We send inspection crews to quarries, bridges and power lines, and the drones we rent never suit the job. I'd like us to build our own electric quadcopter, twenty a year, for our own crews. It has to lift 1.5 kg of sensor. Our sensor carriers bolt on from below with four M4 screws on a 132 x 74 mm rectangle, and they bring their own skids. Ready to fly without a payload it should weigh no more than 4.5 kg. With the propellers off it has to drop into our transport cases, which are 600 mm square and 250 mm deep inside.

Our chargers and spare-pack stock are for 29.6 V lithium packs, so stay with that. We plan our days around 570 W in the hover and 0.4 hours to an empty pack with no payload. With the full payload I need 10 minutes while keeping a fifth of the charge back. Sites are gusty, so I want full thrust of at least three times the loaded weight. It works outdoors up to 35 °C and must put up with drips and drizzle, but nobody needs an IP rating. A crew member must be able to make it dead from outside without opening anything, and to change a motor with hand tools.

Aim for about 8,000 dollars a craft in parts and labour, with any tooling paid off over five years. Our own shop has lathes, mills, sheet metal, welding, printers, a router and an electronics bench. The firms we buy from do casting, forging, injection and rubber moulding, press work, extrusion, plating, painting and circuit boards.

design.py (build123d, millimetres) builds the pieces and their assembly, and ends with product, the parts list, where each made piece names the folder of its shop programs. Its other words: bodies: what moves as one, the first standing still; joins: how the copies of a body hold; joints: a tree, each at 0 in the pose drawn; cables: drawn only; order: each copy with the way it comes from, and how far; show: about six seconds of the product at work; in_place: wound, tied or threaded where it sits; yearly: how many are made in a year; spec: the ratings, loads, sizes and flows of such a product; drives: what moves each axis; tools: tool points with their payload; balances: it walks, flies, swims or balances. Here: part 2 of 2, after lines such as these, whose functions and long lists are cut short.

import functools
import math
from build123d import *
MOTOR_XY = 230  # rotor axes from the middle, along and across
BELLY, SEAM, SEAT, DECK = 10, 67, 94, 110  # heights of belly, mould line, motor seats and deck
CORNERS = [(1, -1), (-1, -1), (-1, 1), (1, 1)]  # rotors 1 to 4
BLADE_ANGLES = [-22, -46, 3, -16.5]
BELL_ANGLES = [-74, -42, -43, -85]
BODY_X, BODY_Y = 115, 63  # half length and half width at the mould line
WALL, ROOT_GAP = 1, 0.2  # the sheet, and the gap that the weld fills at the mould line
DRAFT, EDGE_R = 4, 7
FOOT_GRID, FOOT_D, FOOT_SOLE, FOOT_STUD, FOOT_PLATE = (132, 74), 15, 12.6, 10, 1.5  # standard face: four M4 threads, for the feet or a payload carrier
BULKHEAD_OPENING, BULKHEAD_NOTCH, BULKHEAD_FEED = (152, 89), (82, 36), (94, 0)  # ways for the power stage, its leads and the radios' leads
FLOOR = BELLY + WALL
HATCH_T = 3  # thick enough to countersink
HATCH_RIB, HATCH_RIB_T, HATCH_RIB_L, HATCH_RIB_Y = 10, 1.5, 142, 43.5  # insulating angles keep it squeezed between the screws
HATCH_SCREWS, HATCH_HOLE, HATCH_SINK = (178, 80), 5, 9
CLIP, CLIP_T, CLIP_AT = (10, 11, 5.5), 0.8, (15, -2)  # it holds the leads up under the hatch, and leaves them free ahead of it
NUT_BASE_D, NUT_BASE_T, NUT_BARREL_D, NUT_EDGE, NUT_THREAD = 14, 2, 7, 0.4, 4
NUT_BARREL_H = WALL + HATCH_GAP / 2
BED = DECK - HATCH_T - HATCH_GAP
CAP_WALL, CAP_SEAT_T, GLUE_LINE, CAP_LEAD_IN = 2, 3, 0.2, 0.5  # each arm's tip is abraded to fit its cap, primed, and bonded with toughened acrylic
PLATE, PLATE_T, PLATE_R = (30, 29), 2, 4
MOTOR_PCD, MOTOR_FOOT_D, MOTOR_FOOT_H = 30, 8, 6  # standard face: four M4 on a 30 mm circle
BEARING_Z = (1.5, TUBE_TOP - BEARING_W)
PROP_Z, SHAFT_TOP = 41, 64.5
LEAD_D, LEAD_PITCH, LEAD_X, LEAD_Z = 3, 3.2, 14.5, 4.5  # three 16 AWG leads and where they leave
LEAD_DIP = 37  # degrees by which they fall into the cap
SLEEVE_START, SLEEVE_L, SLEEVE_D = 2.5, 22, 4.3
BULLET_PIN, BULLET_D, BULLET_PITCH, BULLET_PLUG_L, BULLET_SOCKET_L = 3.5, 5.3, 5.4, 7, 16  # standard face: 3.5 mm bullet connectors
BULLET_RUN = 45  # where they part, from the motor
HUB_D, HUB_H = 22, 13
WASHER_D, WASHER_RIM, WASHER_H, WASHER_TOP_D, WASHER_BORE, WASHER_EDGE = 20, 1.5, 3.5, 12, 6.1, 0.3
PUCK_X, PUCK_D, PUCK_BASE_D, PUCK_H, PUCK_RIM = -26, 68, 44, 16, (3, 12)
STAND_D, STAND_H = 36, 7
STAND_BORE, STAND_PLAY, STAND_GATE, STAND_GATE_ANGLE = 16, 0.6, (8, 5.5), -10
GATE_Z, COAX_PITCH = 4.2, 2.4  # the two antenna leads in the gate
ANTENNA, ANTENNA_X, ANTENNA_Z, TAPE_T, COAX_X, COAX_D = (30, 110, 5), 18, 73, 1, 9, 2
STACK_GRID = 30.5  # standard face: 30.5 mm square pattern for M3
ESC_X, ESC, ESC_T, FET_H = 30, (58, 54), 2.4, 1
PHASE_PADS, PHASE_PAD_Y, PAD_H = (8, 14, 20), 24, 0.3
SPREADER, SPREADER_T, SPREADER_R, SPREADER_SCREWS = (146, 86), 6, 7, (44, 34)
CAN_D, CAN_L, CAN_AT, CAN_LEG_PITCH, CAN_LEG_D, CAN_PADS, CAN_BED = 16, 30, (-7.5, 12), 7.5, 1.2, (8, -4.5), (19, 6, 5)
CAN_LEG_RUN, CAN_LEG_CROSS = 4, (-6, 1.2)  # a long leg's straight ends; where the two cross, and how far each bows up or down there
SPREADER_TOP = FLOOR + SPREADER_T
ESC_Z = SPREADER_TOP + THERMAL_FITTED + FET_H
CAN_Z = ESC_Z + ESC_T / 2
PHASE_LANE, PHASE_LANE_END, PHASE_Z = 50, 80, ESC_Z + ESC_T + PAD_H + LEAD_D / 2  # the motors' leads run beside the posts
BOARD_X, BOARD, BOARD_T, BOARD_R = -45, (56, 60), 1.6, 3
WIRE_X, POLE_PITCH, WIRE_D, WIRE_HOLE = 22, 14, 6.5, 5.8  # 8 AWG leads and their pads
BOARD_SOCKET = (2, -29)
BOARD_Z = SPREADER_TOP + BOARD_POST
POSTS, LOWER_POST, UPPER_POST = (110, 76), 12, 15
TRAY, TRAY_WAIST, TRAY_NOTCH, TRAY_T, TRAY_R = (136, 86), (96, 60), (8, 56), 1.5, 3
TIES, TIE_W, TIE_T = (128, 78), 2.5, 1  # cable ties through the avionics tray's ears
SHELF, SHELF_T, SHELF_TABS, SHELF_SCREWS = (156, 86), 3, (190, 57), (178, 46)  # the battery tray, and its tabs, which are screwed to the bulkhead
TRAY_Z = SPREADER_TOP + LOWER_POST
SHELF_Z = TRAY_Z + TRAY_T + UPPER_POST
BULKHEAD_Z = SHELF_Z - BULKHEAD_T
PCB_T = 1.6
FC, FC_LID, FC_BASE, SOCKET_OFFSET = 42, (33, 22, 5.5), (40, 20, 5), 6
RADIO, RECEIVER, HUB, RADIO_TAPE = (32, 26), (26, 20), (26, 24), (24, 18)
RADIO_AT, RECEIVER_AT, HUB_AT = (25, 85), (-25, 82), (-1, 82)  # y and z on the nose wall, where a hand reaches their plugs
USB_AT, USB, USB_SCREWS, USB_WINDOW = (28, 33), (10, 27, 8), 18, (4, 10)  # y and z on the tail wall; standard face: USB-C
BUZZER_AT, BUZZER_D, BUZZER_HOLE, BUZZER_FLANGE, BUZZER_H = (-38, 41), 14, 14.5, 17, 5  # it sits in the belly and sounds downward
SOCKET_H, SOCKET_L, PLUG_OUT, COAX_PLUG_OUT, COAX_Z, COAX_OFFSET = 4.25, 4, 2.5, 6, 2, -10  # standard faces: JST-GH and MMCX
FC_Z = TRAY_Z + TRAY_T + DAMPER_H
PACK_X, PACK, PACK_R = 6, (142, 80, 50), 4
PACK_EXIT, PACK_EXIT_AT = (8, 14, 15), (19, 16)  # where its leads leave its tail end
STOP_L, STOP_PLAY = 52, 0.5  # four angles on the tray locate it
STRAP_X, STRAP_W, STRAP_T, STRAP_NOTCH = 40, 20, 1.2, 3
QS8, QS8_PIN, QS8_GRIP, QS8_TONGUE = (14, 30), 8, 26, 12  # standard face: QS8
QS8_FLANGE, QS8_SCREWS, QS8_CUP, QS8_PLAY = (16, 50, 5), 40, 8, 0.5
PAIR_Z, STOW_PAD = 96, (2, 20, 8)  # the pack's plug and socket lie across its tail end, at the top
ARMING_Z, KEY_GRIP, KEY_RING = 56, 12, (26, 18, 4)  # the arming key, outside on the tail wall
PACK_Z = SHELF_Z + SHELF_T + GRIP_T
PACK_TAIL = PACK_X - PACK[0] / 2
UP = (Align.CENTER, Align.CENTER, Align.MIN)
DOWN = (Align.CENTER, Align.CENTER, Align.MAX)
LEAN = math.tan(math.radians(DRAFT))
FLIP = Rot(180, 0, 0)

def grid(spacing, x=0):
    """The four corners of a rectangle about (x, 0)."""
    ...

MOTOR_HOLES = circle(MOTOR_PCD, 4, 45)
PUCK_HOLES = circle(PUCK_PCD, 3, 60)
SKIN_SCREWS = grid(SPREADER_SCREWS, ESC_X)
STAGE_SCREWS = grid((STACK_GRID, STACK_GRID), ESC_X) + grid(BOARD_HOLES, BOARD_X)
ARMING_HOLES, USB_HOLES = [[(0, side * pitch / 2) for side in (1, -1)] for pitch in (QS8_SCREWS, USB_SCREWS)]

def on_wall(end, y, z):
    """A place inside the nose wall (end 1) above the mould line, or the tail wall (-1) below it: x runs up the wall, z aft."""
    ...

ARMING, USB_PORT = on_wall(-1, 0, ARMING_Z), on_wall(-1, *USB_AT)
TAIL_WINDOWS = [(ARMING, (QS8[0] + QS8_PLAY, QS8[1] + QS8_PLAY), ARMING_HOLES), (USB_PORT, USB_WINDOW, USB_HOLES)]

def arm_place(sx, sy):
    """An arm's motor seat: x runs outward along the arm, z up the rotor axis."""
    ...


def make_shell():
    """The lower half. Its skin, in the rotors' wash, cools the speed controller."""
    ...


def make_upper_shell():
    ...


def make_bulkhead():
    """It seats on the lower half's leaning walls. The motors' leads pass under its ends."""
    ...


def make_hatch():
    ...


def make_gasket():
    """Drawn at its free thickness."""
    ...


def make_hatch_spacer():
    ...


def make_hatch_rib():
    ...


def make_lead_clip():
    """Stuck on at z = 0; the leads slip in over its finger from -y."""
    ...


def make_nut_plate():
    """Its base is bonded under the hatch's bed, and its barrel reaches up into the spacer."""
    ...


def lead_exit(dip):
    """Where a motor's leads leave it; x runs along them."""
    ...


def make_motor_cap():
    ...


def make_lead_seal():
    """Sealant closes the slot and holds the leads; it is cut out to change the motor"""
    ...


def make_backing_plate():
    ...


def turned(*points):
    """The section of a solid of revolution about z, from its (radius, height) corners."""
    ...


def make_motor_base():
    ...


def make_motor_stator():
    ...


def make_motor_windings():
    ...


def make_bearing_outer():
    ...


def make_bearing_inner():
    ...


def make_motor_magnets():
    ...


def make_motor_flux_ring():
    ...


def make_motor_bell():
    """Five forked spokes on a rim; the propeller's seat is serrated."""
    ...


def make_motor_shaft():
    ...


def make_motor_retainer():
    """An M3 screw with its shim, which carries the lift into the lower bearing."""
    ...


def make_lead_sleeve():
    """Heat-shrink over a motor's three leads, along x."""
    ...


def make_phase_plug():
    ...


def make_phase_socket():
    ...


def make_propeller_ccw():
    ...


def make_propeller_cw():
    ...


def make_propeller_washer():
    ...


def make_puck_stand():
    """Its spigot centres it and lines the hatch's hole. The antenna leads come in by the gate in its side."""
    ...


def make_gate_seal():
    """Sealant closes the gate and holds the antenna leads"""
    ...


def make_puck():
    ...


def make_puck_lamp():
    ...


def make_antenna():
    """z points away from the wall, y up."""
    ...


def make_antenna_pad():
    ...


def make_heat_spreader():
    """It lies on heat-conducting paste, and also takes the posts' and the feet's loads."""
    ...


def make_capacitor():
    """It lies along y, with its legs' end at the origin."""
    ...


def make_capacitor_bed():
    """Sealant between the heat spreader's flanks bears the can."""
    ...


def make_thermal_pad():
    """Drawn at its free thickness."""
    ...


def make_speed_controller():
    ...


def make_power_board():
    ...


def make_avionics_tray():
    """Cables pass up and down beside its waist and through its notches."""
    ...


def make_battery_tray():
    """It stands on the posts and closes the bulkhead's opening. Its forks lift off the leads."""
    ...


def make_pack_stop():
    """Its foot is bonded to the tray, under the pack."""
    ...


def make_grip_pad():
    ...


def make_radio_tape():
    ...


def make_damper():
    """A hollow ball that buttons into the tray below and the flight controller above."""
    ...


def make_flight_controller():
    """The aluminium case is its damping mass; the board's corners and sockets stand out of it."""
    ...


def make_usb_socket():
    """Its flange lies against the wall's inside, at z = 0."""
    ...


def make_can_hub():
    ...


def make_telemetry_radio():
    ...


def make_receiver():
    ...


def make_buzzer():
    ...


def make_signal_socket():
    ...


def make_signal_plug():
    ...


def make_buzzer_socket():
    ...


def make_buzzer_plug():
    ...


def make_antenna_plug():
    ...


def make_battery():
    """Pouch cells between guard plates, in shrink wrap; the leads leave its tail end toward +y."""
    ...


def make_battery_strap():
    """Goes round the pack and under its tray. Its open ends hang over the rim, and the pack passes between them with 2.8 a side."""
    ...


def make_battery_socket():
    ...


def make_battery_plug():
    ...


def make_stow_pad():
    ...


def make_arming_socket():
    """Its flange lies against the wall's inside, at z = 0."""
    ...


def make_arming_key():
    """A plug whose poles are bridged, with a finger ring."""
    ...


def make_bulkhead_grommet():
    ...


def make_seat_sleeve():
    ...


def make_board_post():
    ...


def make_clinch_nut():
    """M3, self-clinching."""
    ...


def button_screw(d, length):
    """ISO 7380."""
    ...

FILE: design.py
def make_motor_screw():
    return button_screw(4, 10)


def make_frame_screw():
    return button_screw(3, 12)


def make_short_screw():
    return button_screw(3, 6)


def make_socket_screw():
    return button_screw(3, 5)


def make_controller_screw():
    return button_screw(3, 10)


def make_puck_screw():
    return button_screw(3, 16)


def countersunk_screw(d, length):
    """ISO 10642."""
    head, high, key = 2.24 * d, 0.62 * d, {3: 2, 4: 2.5}[d]
    with BuildPart() as screw:
        revolve(turned((0, -length), (0.4 * d, -length), (d / 2, 0.1 * d - length), (d / 2, -high), (head / 2, 0), (0, 0)), Axis.Z)
        with BuildSketch():
            RegularPolygon(key / 2, 6, major_radius=False)
        extrude(amount=-0.7 * high, mode=Mode.SUBTRACT)
    return screw.part


def make_hatch_screw():
    return countersunk_screw(4, 8)


def make_tray_screw():
    return countersunk_screw(3, 8)


def make_propeller_nut():
    """ISO 7040 M6."""
    with BuildPart() as nut:
        revolve(turned((3, 0), (5, 0), (5.8, 0.62), (5.8, 4.58), (5, 5.2), (4.7, 5.2), (4.7, 6.3), (4, 7), (3, 7)), Axis.Z)
        with BuildSketch():
            RegularPolygon(5, 6, major_radius=False)
        extrude(amount=7, mode=Mode.INTERSECT)
    return nut.part


def standoff(length, stud=0):
    """M3, 5.5 across flats: tapped right through, or with a stud below and a thread as deep above."""
    with BuildPart() as post:
        Cylinder(0.59 * 5.5, length, align=UP)
        chamfer(post.edges().filter_by(GeomType.CIRCLE), 0.44)
        with BuildSketch():
            RegularPolygon(2.75, 6, major_radius=False, rotation=30)
        extrude(amount=length, mode=Mode.INTERSECT)
        with Locations((0, 0, length)):
            Hole(1.5, stud or length)
        if stud:
            revolve(turned((0, -stud), (1.2, -stud), (1.5, 0.3 - stud), (1.5, -0.75), (1.175, -0.75), (1.175, 0), (0, 0)), Axis.Z)
    return post.part


def make_lower_post():
    return standoff(LOWER_POST)


def make_upper_post():
    return standoff(UPPER_POST, 6)


def make_cable_tie():
    """Through an ear of the avionics tray, and round the leads beside it on +y."""
    hole, top, outer, low = TIES[1] / 2 + TIE_T / 2, TRAY_Z + TRAY_T, PHASE_LANE + LEAD_PITCH + LEAD_D / 2, PHASE_Z - LEAD_D / 2
    with BuildPart() as tie:
        with BuildSketch(Plane.YZ):
            with BuildSketch(mode=Mode.PRIVATE) as inside:
                Polygon((hole, top), (hole, TRAY_Z - 1), (hole + 3, low), (outer, low), (outer, low + LEAD_D + 0.5), (TRAY[1] / 2, top), align=None)
            offset(inside.sketch, amount=TIE_T, mode=Mode.ADD)
            add(inside.sketch, mode=Mode.SUBTRACT)
        extrude(amount=TIE_W / 2, both=True)
        with Locations((0, hole + 2.25, top + TIE_T)):
            Box(4.5, 4.5, 2.6, align=UP)
    return tie.part


def make_belly_pad():
    with BuildPart() as pad:
        Cone(FOOT_SOLE / 2, FOOT_D / 2, BELLY, align=DOWN)
        fillet(pad.edges().group_by(Axis.Z)[0], 0.9)
        Cylinder(FOOT_D / 2 - 1, FOOT_PLATE, align=DOWN, mode=Mode.SUBTRACT)
    return pad.part


def make_belly_pad_stud():
    with BuildPart() as stud:
        Cylinder(2, FOOT_STUD, align=UP)
        chamfer(stud.edges().group_by(Axis.Z)[-1], 0.4)
        Cylinder(FOOT_D / 2 - 1, FOOT_PLATE, align=DOWN)
    return stud.part


# ---------------------------------------------------------------- Places

ARMS = [arm_place(*c) for c in CORNERS]
AXES = [Pos(sx * MOTOR_XY, sy * MOTOR_XY, SEAT) for sx, sy in CORNERS]
BELLS = [axis * Rot(0, 0, a) for axis, a in zip(AXES, BELL_ANGLES)]
PROPS = [axis * Pos(0, 0, PROP_Z) * Rot(0, 0, a) for axis, a in zip(AXES, BLADE_ANGLES)]
LEAD_EXITS = [arm * lead_exit(LEAD_DIP) for arm in ARMS]
PUCK = Pos(PUCK_X, 0, DECK + STAND_H)
ANTENNAS = [Pos(ANTENNA_X, 0, 0) * Rot(0, 0, a) * Pos(0, (ANTENNA_Z - SEAM) * LEAN - BODY_Y, ANTENNA_Z) * Rot(90 - DRAFT, 0, 0) for a in (0, 180)]
PAIR = Plane((PACK_TAIL - STOW_PAD[0] - QS8[1] / 2, 0, PAIR_Z), x_dir=(0, 0, 1), z_dir=(0, 1, 0)).location  # the plug lies toward +y
CANS = [Pos(CAN_AT[0], 0, CAN_Z) * Rot(a, 0, 0) * Pos(0, CAN_AT[1]) for a in (0, 180)]
STOPS = [Pos(x, 0, SHELF_Z + SHELF_T) * Rot(0, 0, a) * Pos(0, -reach / 2 - STOP_PLAY - HATCH_RIB_T)
         for x, a, reach in ((0, 0, PACK[1]), (0, 180, PACK[1]), (PACK_X, 90, PACK[0]), (PACK_X, -90, PACK[0]))]
TAPES = [on_wall(1, *RADIO_AT), on_wall(1, *RECEIVER_AT) * Rot(0, 0, 180), on_wall(1, *HUB_AT)]
RADIO_ON, RECEIVER_ON, HUB_ON = [place * Pos(0, 0, TAPE_T) for place in TAPES]


def bullet_place(rotor, lane):
    """Where a lead parts; z runs along it toward the body. Lane 1 lies nearest the body's side wall."""
    return LEAD_EXITS[rotor] * Pos(BULLET_RUN, -math.prod(CORNERS[rotor]) * lane * BULLET_PITCH) * Rot(0, 90, 0)


LANES = (-1, 1, 0)
BULLETS = [bullet_place(rotor, lane) for rotor in range(4) for lane in LANES]


def fc_socket(heading, offset):
    return Pos(0, 0, FC_Z + PCB_T) * Rot(0, 0, heading) * Pos(FC / 2, offset)


def edge_socket(board, size, heading, offset=0):
    return board * Pos(0, 0, PCB_T) * Rot(0, 0, heading) * Pos(size[0] / 2, offset)


# Each pair of sockets is joined by a lead: speed controller, power board, telemetry radio, receiver, CAN hub; the last two take the puck's and the USB socket's leads.
SOCKETS = [
    fc_socket(0, -SOCKET_OFFSET), Pos(ESC_X + ESC[0] / 2, -SOCKET_OFFSET, ESC_Z + ESC_T),
    fc_socket(180, SOCKET_OFFSET), Pos(BOARD_X + BOARD_SOCKET[0], BOARD_SOCKET[1], BOARD_Z + BOARD_T) * Rot(0, 0, -90),
    fc_socket(90, -SOCKET_OFFSET), edge_socket(RADIO_ON, RADIO, 180),
    fc_socket(-90, SOCKET_OFFSET), edge_socket(RECEIVER_ON, RECEIVER, 0),
    fc_socket(0, SOCKET_OFFSET), edge_socket(HUB_ON, HUB, 180, -SOCKET_OFFSET),
    edge_socket(HUB_ON, HUB, 180, SOCKET_OFFSET), fc_socket(180, -SOCKET_OFFSET),
]
BUZZER_SOCKET = fc_socket(90, SOCKET_OFFSET)
COAX_SOCKETS = [board * Pos(x, size[1] / 2, PCB_T + COAX_Z) * Rot(-90, 0, 0) for board, size, x in ((RECEIVER_ON, RECEIVER, 0), (RADIO_ON, RADIO, COAX_OFFSET))]

if __name__ == "__main__":
    cap, plate, base, stator, windings = make_motor_cap(), make_backing_plate(), make_motor_base(), make_motor_stator(), make_motor_windings()
    outer, inner, magnets, flux_ring, bell = make_bearing_outer(), make_bearing_inner(), make_motor_magnets(), make_motor_flux_ring(), make_motor_bell()
    shaft, retainer, sleeve, washer, nut = make_motor_shaft(), make_motor_retainer(), make_lead_sleeve(), make_propeller_washer(), make_propeller_nut()
    ccw, cw, lamp, antenna, antenna_pad = make_propeller_ccw(), make_propeller_cw(), make_puck_lamp(), make_antenna(), make_antenna_pad()
    motor_screw, frame_screw, short_screw, socket_screw = make_motor_screw(), make_frame_screw(), make_short_screw(), make_socket_screw()
    controller_screw, puck_screw, hatch_screw, tray_screw, nut_plate = make_controller_screw(), make_puck_screw(), make_hatch_screw(), make_tray_screw(), make_nut_plate()
    lower_post, upper_post, board_post, belly_pad, damper = make_lower_post(), make_upper_post(), make_board_post(), make_belly_pad(), make_damper()
    socket, plug, coax_plug, tape, grip, strap = make_signal_socket(), make_signal_plug(), make_antenna_plug(), make_radio_tape(), make_grip_pad(), make_battery_strap()
    spacer, rib, lead_seal, phase_plug, phase_socket, tie = make_hatch_spacer(), make_hatch_rib(), make_lead_seal(), make_phase_plug(), make_phase_socket(), make_cable_tie()
    stud, clinch_nut, seat_sleeve, clip, stop, can, can_bed = make_belly_pad_stud(), make_clinch_nut(), make_seat_sleeve(), make_lead_clip(), make_pack_stop(), make_capacitor(), make_capacitor_bed()
    assembly = Compound(children=[
        Location() * make_shell(),  # Shell-1
        Location() * make_upper_shell(),  # Upper shell-1
        Pos(0, 0, BULKHEAD_Z) * make_bulkhead(),  # Bulkhead-1
        *[Pos(*p, BULKHEAD_Z) * FLIP * clinch_nut for p in grid(SHELF_SCREWS)],  # Clinch nut
        Pos(*BULKHEAD_FEED, SHELF_Z) * make_bulkhead_grommet(),  # Bulkhead grommet-1
        *[Pos(*p, BELLY) * belly_pad for p in grid(FOOT_GRID)],  # Belly pad
        *[Pos(*p, BELLY) * stud for p in grid(FOOT_GRID)],  # Belly pad stud
        *[Pos(*p, BED - WALL) * nut_plate for p in grid(HATCH_SCREWS)],  # Nut plate
        Pos(0, 0, BED) * make_gasket(),  # Hatch gasket-1
        *[Pos(*p, BED) * spacer for p in grid(HATCH_SCREWS)],  # Hatch spacer
        Location() * make_hatch(),  # Hatch-1
        *[Rot(0, 0, a) * Pos(0, HATCH_RIB_Y, DECK - HATCH_T) * FLIP * rib for a in (0, 180)],  # Hatch rib
        Pos(*CLIP_AT, DECK - HATCH_T) * clip,  # Lead clip-1
        *[Pos(*p, DECK) * hatch_screw for p in grid(HATCH_SCREWS)],  # Hatch screw
        *[arm * cap for arm in ARMS],  # Motor cap
        *[arm * Pos(0, 0, -CAP_SEAT_T - PLATE_T) * plate for arm in ARMS],  # Backing plate
        *[arm * Pos(*p, -CAP_SEAT_T) * seat_sleeve for arm in ARMS for p in MOTOR_HOLES],  # Seat sleeve
        *[arm * Pos(*p, -CAP_SEAT_T - PLATE_T) * FLIP * motor_screw for arm in ARMS for p in MOTOR_HOLES],  # Motor screw
        *[arm * base for arm in ARMS],  # Motor base
        *[arm * stator for arm in ARMS],  # Motor stator
        *[arm * windings for arm in ARMS],  # Motor windings
        *[axis * Pos(0, 0, z) * outer for axis in AXES for z in BEARING_Z],  # Motor bearing outer ring
        *[axis * Pos(0, 0, z) * inner for axis in AXES for z in BEARING_Z],  # Motor bearing inner ring
        *[place * magnets for place in BELLS],  # Motor magnets
        *[place * flux_ring for place in BELLS],  # Motor flux ring
        *[place * bell for place in BELLS],  # Motor bell
        *[place * shaft for place in BELLS],  # Motor shaft
        *[place * retainer for place in BELLS],  # Motor retainer
        *[place * sleeve for place in LEAD_EXITS],  # Lead sleeve
        *[arm * lead_seal for arm in ARMS],  # Lead seal
        *[place * phase_plug for place in BULLETS],  # Phase plug
        *[place * phase_socket for place in BULLETS],  # Phase socket
        *[place * ccw for place in PROPS[0::2]],  # Propeller CCW
        *[place * cw for place in PROPS[1::2]],  # Propeller CW
        *[place * Pos(0, 0, HUB_H) * washer for place in PROPS],  # Propeller washer
        *[place * Pos(0, 0, HUB_H + WASHER_H) * nut for place in PROPS],  # Propeller nut
        Pos(PUCK_X, 0, DECK) * make_puck_stand(),  # Puck stand-1
        Pos(PUCK_X, 0, DECK) * make_gate_seal(),  # Gate seal-1
        PUCK * make_puck(),  # GNSS puck-1
        *[PUCK * Rot(0, 0, a) * lamp for a in (90, -90)],  # Puck lamp
        *[Pos(PUCK_X + x, y, DECK - HATCH_T) * FLIP * puck_screw for x, y in PUCK_HOLES],  # Puck screw
        *[place * antenna for place in ANTENNAS],  # Antenna
        *[place * antenna_pad for place in ANTENNAS],  # Antenna pad
        Pos(0, 0, FLOOR) * make_heat_spreader(),  # Heat spreader-1
        Pos(ESC_X, 0, SPREADER_TOP) * make_thermal_pad(),  # Thermal pad-1
        Pos(ESC_X, 0, ESC_Z) * make_speed_controller(),  # Speed controller-1
        *[place * can for place in CANS],  # Capacitor
        *[Pos(CAN_AT[0], side * (CAN_AT[1] + CAN_BED[1] / 2 + 1), CAN_Z) * can_bed for side in (1, -1)],  # Capacitor bed
        *[Pos(*p, SPREADER_TOP) * board_post for p in STAGE_SCREWS[4:]],  # Board post
        Pos(BOARD_X, 0, BOARD_Z) * make_power_board(),  # Power board-1
        *[Pos(*p, ESC_Z + ESC_T) * controller_screw for p in STAGE_SCREWS[:4]],  # Controller screw
        *[Pos(*p, BOARD_Z + BOARD_T) * controller_screw for p in STAGE_SCREWS[4:]],  # Controller screw
        *[Pos(*p, BELLY) * FLIP * short_screw for p in SKIN_SCREWS],  # Short screw
        *[Pos(*p, BELLY) * FLIP * frame_screw for p in grid(POSTS)],  # Frame screw
        *[Pos(*p, SPREADER_TOP) * lower_post for p in grid(POSTS)],  # Lower post
        Pos(0, 0, TRAY_Z) * make_avionics_tray(),  # Avionics tray-1
        *[Pos(*p, TRAY_Z + TRAY_T) * damper for p in grid((STACK_GRID, STACK_GRID))],  # Damper
        Pos(0, 0, FC_Z) * make_flight_controller(),  # Flight controller-1
        *[place * tape for place in TAPES],  # Radio tape
        RADIO_ON * make_telemetry_radio(),  # Telemetry radio-1
        RECEIVER_ON * make_receiver(),  # Receiver-1
        HUB_ON * make_can_hub(),  # CAN hub-1
        USB_PORT * make_usb_socket(),  # USB socket-1
        ARMING * make_arming_socket(),  # Arming socket-1
        ARMING * Pos(0, 0, WALL + QS8_TONGUE) * make_arming_key(),  # Arming key-1
        *[place * Pos(*p, WALL) * socket_screw for place, _, holes in TAIL_WINDOWS for p in holes],  # Socket screw
        Pos(*BUZZER_AT, FLOOR) * make_buzzer(),  # Buzzer-1
        *[place * socket for place in SOCKETS],  # Signal socket
        *[place * plug for place in SOCKETS],  # Signal plug
        BUZZER_SOCKET * make_buzzer_socket(),  # Buzzer socket-1
        BUZZER_SOCKET * make_buzzer_plug(),  # Buzzer plug-1
        *[place * coax_plug for place in COAX_SOCKETS],  # Antenna plug
        *[Pos(x, 0) * Rot(0, 0, 0 if y > 0 else 180) * tie for x, y in grid(TIES)],  # Cable tie
        *[Pos(*p, TRAY_Z + TRAY_T) * upper_post for p in grid(POSTS)],  # Upper post
        Pos(0, 0, SHELF_Z) * make_battery_tray(),  # Battery tray-1
        *[Pos(*p, SHELF_Z + SHELF_T) * tray_screw for p in grid(POSTS)],  # Tray screw
        *[Pos(*p, SHELF_Z + SHELF_T) * short_screw for p in grid(SHELF_SCREWS)],  # Short screw
        *[Pos(side * STRAP_X, 0, SHELF_Z + SHELF_T) * grip for side in (1, -1)],  # Grip pad
        *[place * stop for place in STOPS],  # Pack stop
        Pos(PACK_X, 0, PACK_Z) * make_battery(),  # Battery-1
        *[Pos(side * STRAP_X, 0, SHELF_Z) * strap for side in (1, -1)],  # Battery strap
        PAIR * make_battery_socket(),  # Battery socket-1
        PAIR * make_battery_plug(),  # Battery plug-1
        Pos(PACK_TAIL, -QS8_GRIP / 2, PAIR_Z - STOW_PAD[2] / 4) * make_stow_pad(),  # Stow pad-1
    ])


# ---------------------------------------------------------------- Cables


def at(place, *point):
    return (place * Pos(*point)).position


def stops(points, ways):
    return [["frame", [round(v, 4) for v in p], [round(v, 4) for v in way.normalized()]] for p, way in zip(points, ways)]


def laid(d, *corners):
    """A run through corners, each bent at a little over three diameters."""
    corners = [Vector(c) for c in corners]
    ways = [(b - a).normalized() for a, b in zip(corners, corners[1:])]
    run = [(corners[0], ways[0])]
    for corner, a, b in zip(corners[1:], ways, ways[1:]):
        angle = a.get_angle(b)
        if angle < 0.1:
            continue
        reach, parts = max(3.07 * d * math.tan(math.radians(angle / 2)), d), math.ceil(angle / 15.1)
        bend = Edge.make_tangent_arc(corner - a * reach, a, corner + b * reach)
        run += [(bend @ (k / parts), bend % (k / parts)) for k in range(parts + 1)]
    run.append((corners[-1], ways[-1]))
    return stops(*zip(*[stop for stop, before in zip(run, [None] + run) if not before or (stop[0] - before[0]).length > 0.1]))


def looped(*points):
    """A free loop through the points between the first and the last, which only aim its ends."""
    points = [Vector(p) for p in points]
    return stops(points[1:-1], [(c - b).normalized() + (b - a).normalized() for a, b, c in zip(points, points[1:], points[2:])])


def cable(d, colour, through):
    return {"d": d, "finish": f"{colour} rubber", "through": through}


SLACK, DIVE = (-150, 0), (-168, -62)  # a bow in each arm lets the bullet connectors be drawn out of the cap; then the leads dive under the bulkhead


def phase_leads(rotor, lane):
    """Motor to plug, and socket to speed controller."""
    (sx, sy), arm, start, bullet = CORNERS[rotor], ARMS[rotor], LEAD_EXITS[rotor], bullet_place(rotor, lane)
    across, y, pad = sx * sy * lane * LEAD_PITCH, sy * (PHASE_LANE + lane * LEAD_PITCH), ESC_X + sx * PHASE_PADS[1 - lane]
    to_plug = [at(bullet, 0, 0, -BULLET_PLUG_L - LEAD_D), at(bullet, 0, 0, -BULLET_PLUG_L)]
    home = laid(LEAD_D, at(bullet, 0, 0, BULLET_SOCKET_L), at(bullet, 0, 0, BULLET_SOCKET_L + 7), *[at(arm, s, 1.5 * across, z) for s, z in (SLACK, DIVE)],
                (sx * (PHASE_LANE_END - 2.5 * lane), y, PHASE_Z), (pad, y, PHASE_Z), (pad, sy * PHASE_PAD_Y, PHASE_Z))
    return laid(LEAD_D, at(start, 0, -across), at(start, SLEEVE_START + SLEEVE_L + LEAD_D, -across), *to_plug), home


POWER_LOOP, POWER_LOOP_Z, POWER_FAN = -182, (100, 51), 42  # the pack's and the socket's leads loop in the rear arms' roots, so that the pair lifts out to be parted in both hands


def power_loop(end, pole):
    """From the back of the plug (end 1) or socket (-1), round in an arm's root, to just above the bulkhead. Pole 1 is plus, and lies aft."""
    back, arm = at(PAIR, 0, -pole * POLE_PITCH / 2, end * QS8_GRIP), ARMS[2 if end > 0 else 1]
    return [back, (back.X, end * POWER_FAN, PAIR_Z), *[at(arm, POWER_LOOP, end * pole * WIRE_D, z - SEAT) for z in POWER_LOOP_Z]]


def power_leads(pole):
    """Pack to plug; socket to power board, plus by way of the arming socket; power board to speed controller."""
    y, board_top = pole * POLE_PITCH / 2, BOARD_Z + BOARD_T
    exit_x, exit_y, exit_z = PACK_TAIL - PACK_EXIT[0] / 2, PACK_EXIT_AT[0] + PACK_EXIT[1] / 2, PACK_Z + PACK_EXIT_AT[1] - pole * PACK_EXIT[2] / 4
    drop, pad = (PAIR.position.X + POLE_PITCH / 2, y, ARMING_Z), (BOARD_X - WIRE_X, y, board_top)
    runs = [laid(WIRE_D, *power_loop(1, pole), (exit_x, POWER_FAN, exit_z), (exit_x, exit_y, exit_z)),
            stops([(BOARD_X + WIRE_X, y, board_top + WIRE_D / 2), (ESC_X - ESC[0] / 2 + 4, y, ESC_Z + ESC_T + PAD_H + WIRE_D / 2)], [Vector(1, 0, 0)] * 2)]
    if pole < 0:
        return [*runs, laid(WIRE_D, *power_loop(-1, pole), (drop[0], -POWER_FAN, ARMING_Z), drop, pad)]
    cup_in, cup_out = at(ARMING, 0, -y - QS8_PIN / 2, WIRE_D / 2 - QS8_FLANGE[2] - QS8_CUP), at(ARMING, 0, y, -QS8_FLANGE[2] - QS8_CUP)
    return [*runs, laid(WIRE_D, *power_loop(-1, pole), (cup_in.X, -POWER_FAN, cup_in.Z), cup_in), laid(WIRE_D, cup_out, (drop[0], y, cup_out.Z), pad)]


def capacitor_legs(side):
    """Sleeved. The short leg goes to the speed controller's supply pad on its own side, the long one across to the other pad."""
    short_x, long_x, edge = CAN_AT[0] + CAN_LEG_PITCH / 2, CAN_AT[0] - CAN_LEG_PITCH / 2, ESC_X - ESC[0] / 2
    can, own, other = [side * y for y in (CAN_AT[1], *CAN_PADS)]
    crossing = (CAN_LEG_CROSS[0], 0, CAN_Z + side * CAN_LEG_CROSS[1])
    return [laid(CAN_LEG_D, (short_x, can, CAN_Z), (short_x, own, CAN_Z), (edge, own, CAN_Z)),
            laid(CAN_LEG_D, (long_x, can, CAN_Z), (long_x, can - side * CAN_LEG_RUN, CAN_Z), crossing, (edge - CAN_LEG_RUN, other, CAN_Z), (edge, other, CAN_Z))]


def plug_end(place, beyond=0):
    return at(place, PLUG_OUT + beyond, 0, SOCKET_H / 2)


SIGNAL_D, PUCK_LEAD_D, BUZZER_LEAD_D, PUCK_LEAD_AT = 2.5, 3, 1.6, (-3, -4.2)
LEAD_LEVEL = FC_Z + PCB_T + SOCKET_H / 2
SIDE_LANE, UNDER_BULKHEAD, OVER_BULKHEAD, FEED_PITCH = 32, 33, 57.5, 2.8  # the leads to the nose wall
# The hatch's three leads are clipped under it and hang in loops before the pack: the hatch is laid forward on them, or unplugged at the nose wall
OVER_PACK, BEFORE_PACK, PUCK_LOOP, COAX_SWING = DECK - HATCH_T - PUCK_LEAD_D, 81, (85, 51), 8
PUCK_SLACK_Y, PUCK_SLACK_Z, COAX_SLACK_Z = 40, (82, 62), 53  # the puck's lead runs aside and back at two heights; the antenna leads sag
COAX_LOOPS = [[(33, -61, 163), (39, -56, 181), (49, -41, 188), (58, -28, 178), (61, -14, 156), (60, -7, 131), (56, -13, 114), (42, -27, 111.5), (24, -25, 112)],
              [(14, 61, 148), (31, 53, 168), (47, 43, 177), (60, 30, 173), (66, 18, 154), (64, 9, 133), (56, -2, 116.5), (42, -13, 112), (25, -17, 112.5)]]


def antenna_lead(k):
    """Arches over the hatch, enters under the puck, and runs over the pack to its radio."""
    top, side = ANTENNAS[k] * Pos(COAX_X, ANTENNA[1] / 2, TAPE_T + ANTENNA[2] / 2), 2 * k - 1
    gate = Pos(PUCK_X, 0, DECK + GATE_Z) * Rot(0, 0, STAND_GATE_ANGLE) * Pos(0, side * COAX_PITCH / 2)
    drop, end, turn = at(gate, 2, 0), at(COAX_SOCKETS[k], 0, 0, COAX_PLUG_OUT), at(COAX_SOCKETS[k], 0, 0, COAX_PLUG_OUT + 3.5 * COAX_D)
    inside = laid(COAX_D, at(gate, STAND_D / 2 + 3, 0), drop, (drop.X, drop.Y + COAX_SWING, OVER_PACK), (CLIP_AT[0] - CLIP[0], drop.Y, OVER_PACK), (BEFORE_PACK, drop.Y, OVER_PACK),
                  (BEFORE_PACK, drop.Y, COAX_SLACK_Z), (BEFORE_PACK, turn.Y, COAX_SLACK_Z), (BEFORE_PACK, turn.Y, end.Z), turn, end)
    return stops([top.position], [top.y_axis.direction]) + looped(top.position, *COAX_LOOPS[k], inside[0][1]) + inside


def side_lead(a, b, side):
    """From a side of the flight controller, up through the bulkhead's grommet, to a radio."""
    start, (x, y) = plug_end(a), (BULKHEAD_FEED[0] - FEED_PITCH * 0.3, side * FEED_PITCH / 2)
    below = plug_end(b, plug_end(b).Z - OVER_BULKHEAD)
    return laid(SIGNAL_D, start, (start.X, side * SIDE_LANE, LEAD_LEVEL), (TRAY[0] / 2, side * SIDE_LANE, LEAD_LEVEL), (x, side * SIDE_LANE / 2, UNDER_BULKHEAD), (x, y, UNDER_BULKHEAD),
                (x, y, OVER_BULKHEAD), below, plug_end(b))


def signal_leads():
    esc_turn, board_turn, feed_x = TRAY[0] / 2 + 2, plug_end(SOCKETS[3], 8), BULKHEAD_FEED[0] + FEED_PITCH * 0.6
    from_esc, from_board, from_hub, from_usb = [plug_end(SOCKETS[k]) for k in (0, 2, 8, 11)]
    puck, under_hub = at(PUCK, *PUCK_LEAD_AT), plug_end(SOCKETS[10], plug_end(SOCKETS[10]).Z - PUCK_LOOP[1])
    slack = [(PUCK_LOOP[0], puck.Y, PUCK_SLACK_Z[0]), *[(PUCK_LOOP[0], PUCK_SLACK_Y, z) for z in PUCK_SLACK_Z]]
    from_buzzer, usb = plug_end(BUZZER_SOCKET), [at(USB_PORT, 0, 0, -USB[2] - run) for run in (8, 0)]
    return [
        cable(SIGNAL_D, "white", laid(SIGNAL_D, from_esc, (esc_turn, from_esc.Y, LEAD_LEVEL), (esc_turn, from_esc.Y, plug_end(SOCKETS[1]).Z), plug_end(SOCKETS[1]))),
        cable(SIGNAL_D, "red", laid(SIGNAL_D, from_board, (board_turn.X, from_board.Y, LEAD_LEVEL), (board_turn.X, board_turn.Y, LEAD_LEVEL), board_turn, plug_end(SOCKETS[3]))),
        cable(SIGNAL_D, "yellow", side_lead(*SOCKETS[4:6], 1)),
        cable(SIGNAL_D, "yellow", side_lead(*SOCKETS[6:8], -1)),
        cable(PUCK_LEAD_D, "blue", laid(PUCK_LEAD_D, from_hub, (POSTS[0] / 2, from_hub.Y, LEAD_LEVEL), (SHELF[0] / 2, 0, TRAY_Z), (feed_x, 0, TRAY_Z), (feed_x, 0, PUCK_LOOP[1]), plug_end(SOCKETS[9], 7), plug_end(SOCKETS[9]))),
        cable(PUCK_LEAD_D, "black", laid(PUCK_LEAD_D, puck, (puck.X, puck.Y, OVER_PACK), (PUCK_LOOP[0], puck.Y, OVER_PACK), *slack, (PUCK_LOOP[0], under_hub.Y, under_hub.Z), under_hub, plug_end(SOCKETS[10]))),
        cable(SIGNAL_D, "grey", laid(SIGNAL_D, from_usb, (-STRAP_X, from_usb.Y, LEAD_LEVEL), (-TRAY[0] / 2, USB_AT[0], LEAD_LEVEL), *usb)),
        cable(BUZZER_LEAD_D, "red", laid(BUZZER_LEAD_D, from_buzzer, (from_buzzer.X, BUZZER_AT[1], LEAD_LEVEL), (*BUZZER_AT, LEAD_LEVEL), (*BUZZER_AT, FLOOR + BUZZER_H))),
    ]


# ---------------------------------------------------------------- Product


def copies(name, *numbers):
    return [f"{name}-{n}" for n in numbers]


def four(name, first=1):
    return copies(name, *range(first, first + 4))


def tapped(d, pitch, places, z0, z1, male=False):
    return [{"male": male, "d": d, "pitch": pitch, "from": [x, y, z0], "to": [x, y, z1]} for x, y in places]


def bought(name, material, finish, grams, **more):
    return {"bought": name, "material": material, "finish": finish, "grams": grams, **more}


def made(folder, material, finish, **more):
    return {"folder": folder, "material": material, "finish": finish, **more}


def put(names, way=(0, 0, 1), travel=110):
    return {"put": names, "from": [round(v, 4) for v in way], "travel": travel}


def group(name, steps, way=(0, 0, 1), travel=110):
    return [{"group": name, "steps": steps}, put([f"@{name}"], way, travel)]


MOTOR = "brushless outrunner motor X4215, 400 KV, shaft 6, 8S, 63 A"
PUCK_UNIT = "GNSS receiver with compass and safety button, CAN, 68 mm, 5 V 0.25 A"
ANTENNA_UNIT = "flat adhesive antenna 110 x 30 with coaxial lead"
BULLET_PAIR, SEALANT = "bullet connector pair 3.5 mm, 65 A, in heat-shrink", "polyurethane sealant"
QS8_RATING = "150 A, 300 A for 10 s"
FOOT, SHEET = "rubber foot with stud 15 x 10, M4 x 10, 9 kg", "aluminium 5052-H32"
CARBON, WEAVE, BELOW, ORIGIN = "#222327 paint", "#3b3a37 plastic", (0, 0, -1), [(0, 0)]
CAPS = four("Motor cap")
PROPELLERS = ["Propeller CCW-1", "Propeller CW-1", "Propeller CCW-2", "Propeller CW-2"]
SOCKET_BOARDS = [name for board in ("Speed controller-1", "Power board-1", "Telemetry radio-1", "Receiver-1", "CAN hub-1") for name in ("Flight controller-1", board)] + ["CAN hub-1", "Flight controller-1"]
ROTORS = (1, 2, 3, 4)


def motor_fixed(n):
    return [f"Motor base-{n}", f"Motor stator-{n}", f"Motor windings-{n}", *copies("Motor bearing outer ring", 2 * n - 1, 2 * n)]


def motor_moving(n):
    return [f"Motor {part}-{n}" for part in ("shaft", "bell", "flux ring", "magnets", "retainer")] + copies("Motor bearing inner ring", 2 * n - 1, 2 * n)


def path(*moves):
    return [[round(v, 2) for v in move] for move in moves]


def bullet_steps(n):
    """Each pair is joined outside and fed in by the middle of the slot."""
    steps, middle = [], bullet_place(n - 1, 0)
    for k in range(3 * n - 3, 3 * n):
        pair, out = [f"Phase plug-{k + 1}", f"Phase socket-{k + 1}"], BULLETS[k].z_axis.direction * -70
        steps.append({"put": pair, "path": path(at(middle, -0.45, 0) - BULLETS[k].position, out)})
    return steps


def arm_steps(n):
    """The cap is fitted out and bonded on, in a jig that holds its seat level; the motor is plugged in, and screwed down from below."""
    arm = ARMS[n - 1]
    into_cap = path(*[at(arm, *move) - arm.position for move in ((-22, 0, -18), (-50, 0, 0))])
    fitted = [{"put": [CAPS[n - 1]]}, {"put": [f"Backing plate-{n}"], "path": into_cap}, put(four("Seat sleeve", 4 * n - 3), travel=10)]
    return [*group(f"cap {n}", fitted, arm.x_axis.direction, 30), *bullet_steps(n), put(motor_fixed(n) + motor_moving(n), travel=20), put(four("Motor screw", 4 * n - 3), BELOW, 50)]


def plug_steps(*numbers):
    return [put([f"Signal plug-{n}"], SOCKETS[n - 1].x_axis.direction, 4) for n in numbers]


def hatch_plug_step(name, socket):
    """Down through the hatch opening, and into a socket that lies level."""
    return {"put": [name], "path": path(socket.x_axis.direction * 4, (0, 0, 90))}


def wall_step(names, place, away, *last):
    """Down through the hatch opening and on to an end wall; a plug's last moves are into its socket."""
    return {"put": names, "path": path(*last, place.z_axis.direction * away, (0, 0, 90))}


def wall_plug_steps(*numbers):
    return [wall_step([f"Signal plug-{n}"], HUB_ON, 35, SOCKETS[n - 1].x_axis.direction * 4) for n in numbers]


def spin(turns, yaw=0):
    """Diagonal pairs turn against each other; a difference between the pairs yaws the craft."""
    return {f"rotor {n}": 360 * (turns + yaw if n % 2 else yaw - turns) for n in ROTORS}


product = {
    "name": "Monocoque quadcopter",
    "yearly": 20,
    "balances": True,
    "pieces": {
        "Shell": made("shell", SHEET, CARBON),
        "Upper shell": made("upper_shell", SHEET, CARBON),
        "Bulkhead": made("bulkhead", SHEET, "aluminium"),
        "Hatch": made("hatch", "ASA", WEAVE),
        "Hatch gasket": made("hatch_gasket", "foam", "black rubber"),
        "Hatch spacer": made("hatch_spacer", SHEET, "aluminium"),
        "Hatch rib": made("hatch_rib", "phenolic laminate", "#b9b27a plastic"),
        "Pack stop": made("pack_stop", "phenolic laminate", "#b9b27a plastic"),
        "Nut plate": made("nut_plate", "stainless steel 303", "stainless steel", threads=tapped(NUT_THREAD, 0.7, ORIGIN, NUT_BARREL_H, -NUT_BASE_T)),
        "Motor cap": made("motor_cap", "PA12", WEAVE),
        "Backing plate": made("backing_plate", SHEET, "aluminium"),
        "Propeller washer": made("propeller_washer", "aluminium 6061-T6", "black anodised"),
        "Puck stand": made("puck_stand", "PA12", "black plastic"),
        "Heat spreader": made("heat_spreader", "aluminium 6061-T6", "aluminium", threads=tapped(3, 0.5, SKIN_SCREWS + STAGE_SCREWS, 0, SPREADER_T) + tapped(4, 0.7, grid(FOOT_GRID), 0, SPREADER_T)),
        "Thermal pad": made("thermal_pad", "silicone", "light blue rubber"),  # a heat-conducting grade
        "Power board": made("power_board", "FR4", "green"),
        "Avionics tray": made("avionics_tray", "phenolic laminate", "#b9b27a plastic"),
        "Battery tray": made("battery_tray", "phenolic laminate", "#b9b27a plastic"),
        "Grip pad": made("grip_pad", "rubber EPDM", "black rubber"),
        "Radio tape": made("radio_tape", "foam", "grey rubber"),
        "Motor base": bought(MOTOR, "aluminium 7075", "black anodised", 22, threads=tapped(4, 0.7, MOTOR_HOLES, 0, MOTOR_FOOT_H)),
        "Motor stator": bought(MOTOR, "silicon steel", "#4f9a55 paint", 74),
        "Motor windings": bought(MOTOR, "copper", "copper", 48),
        "Motor bearing outer ring": bought(MOTOR, "bearing steel", "steel", 2.7),
        "Motor bearing inner ring": bought(MOTOR, "bearing steel", "steel", 1.2),
        "Motor magnets": bought(MOTOR, "neodymium", "nickel", 26),
        "Motor flux ring": bought(MOTOR, "steel", "black paint", 26),
        "Motor bell": bought(MOTOR, "aluminium 7075", "black anodised", 14),
        "Motor shaft": bought(MOTOR, "hardened steel", "steel", 13, threads=tapped(6, 1, ORIGIN, PROP_Z + HUB_H - 2, SHAFT_TOP, male=True)),
        "Motor retainer": bought(MOTOR, "steel", "steel", 1),
        "Lead sleeve": bought("heat-shrink sleeve 9.5 x 22", "polyolefin", "#55595f plastic", 0.3, flexible=True),
        "Phase plug": bought(BULLET_PAIR, "brass", "black plastic", 0.8),
        "Phase socket": bought(BULLET_PAIR, "brass", "black plastic", 0.9),
        "Lead seal": bought(SEALANT, "rubber", "black rubber", 0.3),
        "Gate seal": bought(SEALANT, "rubber", "black rubber", 0.3),
        "Cable tie": bought("cable tie 2.5 x 100, nylon, 80 N", "PA6", "black plastic", 0.2, flexible=True),
        "Propeller CCW": bought("propeller 15 x 7, three blades, anticlockwise, bore 6", "PA6-GF30", "#5c5d63 plastic", 52),
        "Propeller CW": bought("propeller 15 x 7, three blades, clockwise, bore 6", "PA6-GF30", "#5c5d63 plastic", 52),
        "Propeller nut": {"bought": "ISO7040 M6", "finish": "blackened steel"},
        "GNSS puck": bought(PUCK_UNIT, "ABS", "#2f3136 plastic", 56, threads=tapped(3, 0.5, PUCK_HOLES, 0, 7.5)),
        "Puck lamp": bought(PUCK_UNIT, "PC", "#d5d8dc plastic", 1),
        "Antenna": bought(ANTENNA_UNIT, "ABS", "#17171a plastic", 20),
        "Antenna pad": bought(ANTENNA_UNIT, "foam", "#dcdfd0 plastic", 2),
        "Speed controller": bought("four-channel brushless speed controller 80 A, 8S, 30.5 mm pattern", "FR4", "#1f2a24 plastic", 36),
        "Capacitor": bought("low-ESR electrolytic capacitor 1000 uF 63 V, 16 x 30, 105 C", "aluminium", "#1c1c20 plastic", 9),
        "Capacitor bed": bought(SEALANT, "rubber", "black rubber", 0.3),
        "Flight controller": bought("flight controller in an aluminium case, with gyroscopes, accelerometers, barometer and a current limiter at each port, 5 V 0.4 A, 30.5 mm pattern", "aluminium", "#1d3f78 paint", 32),
        "Telemetry radio": bought("telemetry radio 915 MHz, 500 mW, 5 V 0.5 A", "FR4", "#2a62b0 plastic", 10),
        "CAN hub": bought("CAN splitter board for JST-GH plugs", "FR4", "#1f2a24 plastic", 2),
        "USB socket": bought("USB-C panel socket on a lead, with brass M3 inserts", "PVC", "black plastic", 4, threads=tapped(3, 0.5, USB_HOLES, 0, -USB[2])),
        "Receiver": bought("radio control receiver 2.4 GHz, 5 V 0.1 A", "FR4", "#23603a plastic", 5),
        "Buzzer": bought("piezo buzzer for a 14 mm panel hole, 5 V 0.03 A", "PBT", "black plastic", 1.5),
        "Damper": bought("hollow silicone damping ball 9 x 7 for 4 mm holes, 30 Shore A, 0.5 N/mm", "silicone", "#1c9fc4 rubber", 0.2),
        "Signal socket": bought("JST-GH board socket, 6 pins, side entry", "PA6", "#e8e2cf plastic", 0.2),
        "Signal plug": bought("JST-GH plug, 6 pins", "PBT", "white plastic", 0.2),
        "Buzzer socket": bought("JST-GH board socket, 2 pins, side entry", "PA6", "#e8e2cf plastic", 0.1),
        "Buzzer plug": bought("JST-GH plug, 2 pins", "PBT", "white plastic", 0.1),
        "Antenna plug": bought("MMCX plug, straight", "brass", "brass", 0.5),
        "Battery": bought("lithium-polymer battery pack 8S, 29.6 V 7.8 Ah, 35 C (273 A), with thermistor and charge protection board", "lithium cells", "#2456a6 plastic", 1300),
        "Battery strap": bought("hook-and-loop strap 20 x 330 with buckle", "fabric", "black fabric", 7, flexible=True),
        "Battery socket": bought(f"QS8 cable socket, {QS8_RATING}", "PA6", "black plastic", 18),
        "Battery plug": bought(f"QS8-S anti-spark plug, {QS8_RATING}", "PA6", "black plastic", 18),
        "Stow pad": bought("self-adhesive hook-and-loop pad, both halves, 20 x 8", "fabric", "black fabric", 0.2),
        "Arming socket": bought(f"QS8 panel socket with brass M3 inserts, {QS8_RATING}", "PA6", "black plastic", 19, threads=tapped(3, 0.5, ARMING_HOLES, 0, -QS8_FLANGE[2])),
        "Arming key": bought(f"QS8-S anti-spark arming key, poles bridged, {QS8_RATING}", "PA6", "red plastic", 20),
        "Bulkhead grommet": bought("rubber grommet for a 12 mm hole, 12 x 8, 1.5 mm panel", "rubber", "black rubber", 0.9, flexible=True),
        "Lead clip": bought("self-adhesive cable clip 10 x 11, nylon", "PA6", "black plastic", 0.3),
        "Belly pad": bought(FOOT, "rubber", "black rubber", 1.53),
        "Belly pad stud": bought(FOOT, "zinc steel", "zinc steel", 2.39, threads=tapped(4, 0.7, ORIGIN, 0, FOOT_STUD, male=True)),
        "Seat sleeve": bought("aluminium round spacer M4 x 3, plain, outside 8", "aluminium", "plain aluminium", 0.29),
        "Board post": bought("aluminium round spacer M3 x 3, plain, outside 6", "aluminium", "plain aluminium", 0.16),
        "Clinch nut": {"bought": "CLINCH M3"},
        "Lower post": bought("hexagon standoff M3 x 12, female-female, 5.5 across flats, brass", "brass", "brass", 2.11,
                             threads=tapped(3, 0.5, ORIGIN, 0, LOWER_POST / 2) + tapped(3, 0.5, ORIGIN, LOWER_POST, LOWER_POST / 2)),
        "Upper post": bought("male-female hexagon standoff M3 x 15 + 6, 5.5 across flats, brass", "brass", "brass", 3.34,
                             threads=tapped(3, 0.5, ORIGIN, -0.75, -6, male=True) + tapped(3, 0.5, ORIGIN, UPPER_POST, UPPER_POST - 6)),
        # Plain screws. In medium thread-locker: M4 on the motors 1.8 N m, M3 on metal and boards 0.7. Dry, as it crazes plastics: M3 into inserts 0.3, hatch screws 0.5. The propeller nuts take 4.
        "Hatch screw": {"bought": "ISO10642 M4x8", "finish": "stainless steel"},
        "Tray screw": {"bought": "ISO10642 M3x8"},
        "Motor screw": {"bought": "ISO7380 M4x10"},
        "Puck screw": {"bought": "ISO7380 M3x16"},
        "Controller screw": {"bought": "ISO7380 M3x10"},
        "Frame screw": {"bought": "ISO7380 M3x12"},
        "Short screw": {"bought": "ISO7380 M3x6"},
        "Socket screw": {"bought": "ISO7380 M3x5"},
    },
    "bodies": {"frame": ["Shell-1"], **{f"rotor {n}": [*motor_moving(n), PROPELLERS[n - 1], f"Propeller washer-{n}", f"Propeller nut-{n}"] for n in ROTORS}},
    "joins": [
        ["Bulkhead-1", "Shell-1", "weld"], ["Upper shell-1", "Shell-1", "weld"],  # TIG, in a jig: stitches on the bulkhead; a butt seam along the mould line, dressed flush
        *[[name, "Bulkhead-1", "press"] for name in four("Clinch nut")],
        *[[name, "Upper shell-1", "glue"] for name in [*CAPS, *four("Nut plate"), *four("Hatch spacer"), "Hatch gasket-1", *copies("Antenna pad", 1, 2)]],
        *[[name, "Shell-1", "glue"] for name in [*CAPS, "Buzzer-1"]],
        *[[f"Backing plate-{n}", CAPS[n - 1], "glue"] for n in ROTORS],
        *[[name, CAPS[n - 1], "glue"] for n in ROTORS for name in four("Seat sleeve", 4 * n - 3)],
        *[[name, "Hatch-1", "glue"] for name in copies("Hatch rib", 1, 2) + ["Lead clip-1"]],
        # Thread-locker
        *[[name, f"Motor base-{n}", "glue"] for n in ROTORS for name in four("Motor screw", 4 * n - 3)],
        *[[name, "Heat spreader-1", "glue"] for name in four("Short screw") + four("Controller screw") + four("Controller screw", 5) + four("Belly pad stud")],
        *[[*pair, "glue"] for screws, held in ((four("Frame screw"), "Lower post"), (four("Upper post"), "Lower post"), (four("Tray screw"), "Upper post"), (four("Short screw", 5), "Clinch nut")) for pair in zip(screws, four(held))],
        # The sealant seals by its bond, not by squeeze
        *[[f"Lead seal-{n}", held, "glue"] for n in ROTORS for held in (CAPS[n - 1], f"Lead sleeve-{n}")],
        *[["Gate seal-1", held, "glue"] for held in ("Puck stand-1", "Hatch-1")],
        *[[name, "Avionics tray-1", "tie"] for name in four("Cable tie")],
        *[[f"Capacitor bed-{n}", held, "glue"] for n in (1, 2) for held in (f"Capacitor-{n}", "Heat spreader-1")],
        ["Bulkhead grommet-1", "Bulkhead-1", "snap"],
        ["Thermal pad-1", "Heat spreader-1", "glue"],  # it clings by its own tack
        *[[name, held, "snap"] for name in four("Damper") for held in ("Avionics tray-1", "Flight controller-1")],
        *[[f"Radio tape-{n}", held, "glue"] for n, radio in enumerate(("Telemetry radio-1", "Receiver-1", "CAN hub-1"), 1) for held in (radio, "Upper shell-1")],
        *[[name, "Battery tray-1", "glue"] for name in copies("Grip pad", 1, 2) + four("Pack stop")],
        *[["Stow pad-1", held, "glue"] for held in ("Battery-1", "Battery socket-1")],  # one half is stuck to each
        *[[name, held, "tie"] for name in copies("Battery strap", 1, 2) for held in ("Battery-1", "Battery tray-1")],
        *[[f"Signal socket-{n}", board, "solder"] for n, board in enumerate(SOCKET_BOARDS, 1)],
        *[[f"Signal plug-{n}", f"Signal socket-{n}", "snap"] for n in range(1, len(SOCKETS) + 1)],
        ["Buzzer socket-1", "Flight controller-1", "solder"], ["Buzzer plug-1", "Buzzer socket-1", "snap"],
        ["Antenna plug-1", "Receiver-1", "press"], ["Antenna plug-2", "Telemetry radio-1", "press"],  # an MMCX plug clicks in by a fine spring ring
        ["Battery plug-1", "Battery socket-1", "press"], ["Arming key-1", "Arming socket-1", "press"],
    ],
    "joints": [{"name": f"rotor {n}", "type": "hinge", "on": "frame", "moves": f"rotor {n}", "at": list(AXES[n - 1].position), "axis": [0, 0, 1]} for n in ROTORS],
    # 0.024 N m an ampere: 23 A lasting, 63 A at the peak; 8,500 rpm under load
    "drives": [{"joint": f"rotor {n}", "by": [f"Motor stator-{n}", f"Motor magnets-{n}"], "rated": 0.55, "peak": 1.5, "speed": 51000, "brake": False} for n in ROTORS],
    # A payload carrier, with its own skids, takes the feet's place on their four M4 threads in the heat spreader
    "tools": [{"on": "Heat spreader-1", "at": [0, 0, BELLY], "payload_kg": 1.5}],
    # Rails
    #   Pack, 29.6 V (33.6 full), 273 A: QS8 pair, arming key in the plus lead, and 8 AWG leads to the power board, through its shunt, and on to the speed controller.
    #     The motors take 20 A in hover, 92 A lasting and 252 A in bursts of 10 s, which warm the leads by 45 K; the board's copper and shunt bear the same duty.
    #     No fuse or switch can open it in flight: the pack's board guards charging only, and the flight controller watches voltage and current (11.8 mV/A, to 277 A).
    #     Two 1000 uF 63 V capacitors at the controller's pads take the ripple; the surge diode clamps under their rating.
    #   5 V, 1.3 A drawn: the power board's converter, fused at 1 A before it and 2 A after it, by two pairs of the red lead to the flight controller, which limits each port to 1 A.
    # Loads
    #   Motors 1 to 4, 63 A at the peak: one 80 A channel each, three 16 AWG leads with bullet connectors inside each arm. No brakes or encoders: the controller senses the idle phase.
    #   Speed controller: four throttle signals, ground and telemetry by the white lead.
    #   Telemetry radio (0.5 A) and receiver (0.1 A): serial ports by the yellow leads; a coaxial lead from each to its antenna.
    #   GNSS puck with compass (0.25 A): CAN, 5 V and ground by the blue four-core lead to the hub and the black one from it. Buzzer: a switched output by the thin red lead.
    #   USB socket on the tail, for firmware and logs: the grey lead.
    # Stop: the puck's safety button and the radio's motor cut stop all throttle signals. The arming key on the tail cuts the whole supply: it goes in last, with the hatch shut, and comes out first.
    "cables": [
        *[cable(LEAD_D, "black", run) for rotor in range(4) for lane in LANES for run in phase_leads(rotor, lane)],
        *[cable(WIRE_D, colour, run) for pole, colour in ((1, "red"), (-1, "black")) for run in power_leads(pole)],
        *[cable(CAN_LEG_D, colour, run) for side in (1, -1) for colour, run in zip(("red", "black")[::side], capacitor_legs(side))],
        *[cable(COAX_D, "black", antenna_lead(k)) for k in (0, 1)],
        *signal_leads(),
    ],
    "order": [
        {"put": ["Shell-1"]},
        *group("bulkhead", [{"put": ["Bulkhead-1"]}, put(four("Clinch nut"), BELOW, 5)], travel=30), put(["Upper shell-1"], travel=30),
        *[{"put": [f"Nut plate-{n}"], "path": [[0, 0, -5], [-25 * sx, -10 * sy, 0], [0, 0, 25]]} for n, (sx, sy) in enumerate(CORNERS, 1)],
        put(four("Hatch spacer"), travel=15), put(["Hatch gasket-1"], travel=15), {"put": ["Buzzer-1"], "path": [[0, 0, 10], [0, -15, 0], [0, 0, 110]]},
        wall_step(["USB socket-1"], USB_PORT, -50), put(copies("Socket screw", 3, 4), USB_PORT.z_axis.direction, 10),
        # All soldering is done on the bench: the power stage goes in with its links, its twelve motor leads, and the battery and arming sockets hanging on it.
        *group("power stage", [{"put": ["Heat spreader-1"]}, put(["Thermal pad-1", *four("Board post")], travel=10), put(["Speed controller-1", "Power board-1"], travel=10),
                               put(copies("Signal socket", 2, 4), travel=10), put(four("Controller screw") + four("Controller screw", 5), travel=15), *plug_steps(2, 4),
                               put(copies("Capacitor", 1, 2), travel=20), {"put": copies("Capacitor bed", 1, 2), "in_place": "poured"}]),
        put(four("Short screw"), BELOW, 12), put(four("Lower post")), put(four("Frame screw"), BELOW, 15),
        *[put([f"Belly pad-{n}", f"Belly pad stud-{n}"], BELOW, 15) for n in range(1, 5)],
        wall_step(["Arming socket-1"], ARMING, -50), put(copies("Socket screw", 1, 2), ARMING.z_axis.direction, 10),
        # The motor leads are pushed up the arms from the body, and their sockets drawn out at the tips.
        *[step for n in ROTORS for step in arm_steps(n)],
        {"put": four("Lead sleeve"), "in_place": "threaded"},  # each comes on its motor's leads
        {"put": four("Lead seal"), "in_place": "poured"},
        *group("avionics", [{"put": ["Avionics tray-1"]}, put(four("Damper"), travel=10), put(["Flight controller-1"], travel=15), put([*copies("Signal socket", 1, 3, 5, 7, 9, 12), "Buzzer socket-1"], travel=10),
                            *plug_steps(5, 7, 9)]),
        # The short leads from the speed controller, power board, USB socket and buzzer are plugged in once the tray is down.
        *[hatch_plug_step(f"Signal plug-{n}", SOCKETS[n - 1]) for n in (1, 3, 12)], hatch_plug_step("Buzzer plug-1", BUZZER_SOCKET),
        {"put": four("Cable tie"), "in_place": "tied"}, put(four("Upper post")),
        put(["Bulkhead grommet-1"], travel=8),  # after the three leads' plugs have passed its hole
        wall_step(copies("Radio tape", 1, 2, 3), HUB_ON, 35), wall_step(["Telemetry radio-1", "Receiver-1", "CAN hub-1"], HUB_ON, 35),
        wall_step(copies("Signal socket", 6, 8, 10, 11), HUB_ON, 35), *wall_plug_steps(6, 8, 10),
        # The straps are laid round the tray before it goes in, with their ends open.
        *group("battery tray", [{"put": ["Battery tray-1"]}, put(copies("Grip pad", 1, 2) + four("Pack stop"), travel=15)]),
        put(four("Tray screw") + four("Short screw", 5)),
        # The hatch is fitted out and laid by the nose. The antenna leads are threaded plug first through its gate, and its three plugs are mated before the pack goes in.
        {"group": "hatch", "steps": [{"put": ["Hatch-1"]}, put(copies("Hatch rib", 1, 2) + ["Lead clip-1"], BELOW, 15), put(["Puck stand-1"], travel=10),
                                     put(["GNSS puck-1", *copies("Puck lamp", 1, 2)], travel=10), put(copies("Puck screw", 1, 2, 3), BELOW, 20)]},
        *[put([f"Antenna-{n}", f"Antenna pad-{n}"], ANTENNAS[n - 1].z_axis.direction, 10) for n in (1, 2)],
        *[wall_step([f"Antenna plug-{n}"], HUB_ON, 25, socket.z_axis.direction * 4, HUB_ON.z_axis.direction * 10, socket.z_axis.direction * -30) for n, socket in enumerate(COAX_SOCKETS, 1)], *wall_plug_steps(11),
        put(["Battery-1"]), {"put": copies("Battery strap", 1, 2), "in_place": "tied"},
        *group("battery plugs", [{"put": ["Battery socket-1"]}, put(["Stow pad-1"], (1, 0, 0), 5), put(["Battery plug-1"], (0, 1, 0), 15)], travel=25),
        put(["@hatch"], travel=60), put(four("Hatch screw"), travel=20),
        {"put": ["Gate seal-1"], "in_place": "poured"},
        put(PROPELLERS, travel=30), put(four("Propeller washer"), travel=15), put(four("Propeller nut"), travel=15),
        put(["Arming key-1"], ARMING.z_axis.direction, 15),
    ],
    "show": [{"move": spin(0.5), "seconds": 1.5}, {"move": spin(3.5), "seconds": 2, "steady": True}, {"move": spin(7.5, 1), "seconds": 2, "steady": True}, {"move": spin(9, 1), "seconds": 1.5}],
    # What looks up is closed against drips; the caps' access holes look down, and vent the shell for the barometer. It has no IP rating.
    "spec": {
        "grams": 3650, "volts": 29.6, "watts": 570, "run_hours": 0.4,
        "mates": [["Backing plate-1", f"PCD {MOTOR_PCD}"], ["Heat spreader-1", f"holes {STACK_GRID}"]],
        "loads": [{"on": f"Motor base-{n}", "newtons": 50, "way": [0, 0, 1], "at": list(AXES[n - 1].position)} for n in ROTORS],
    },
}
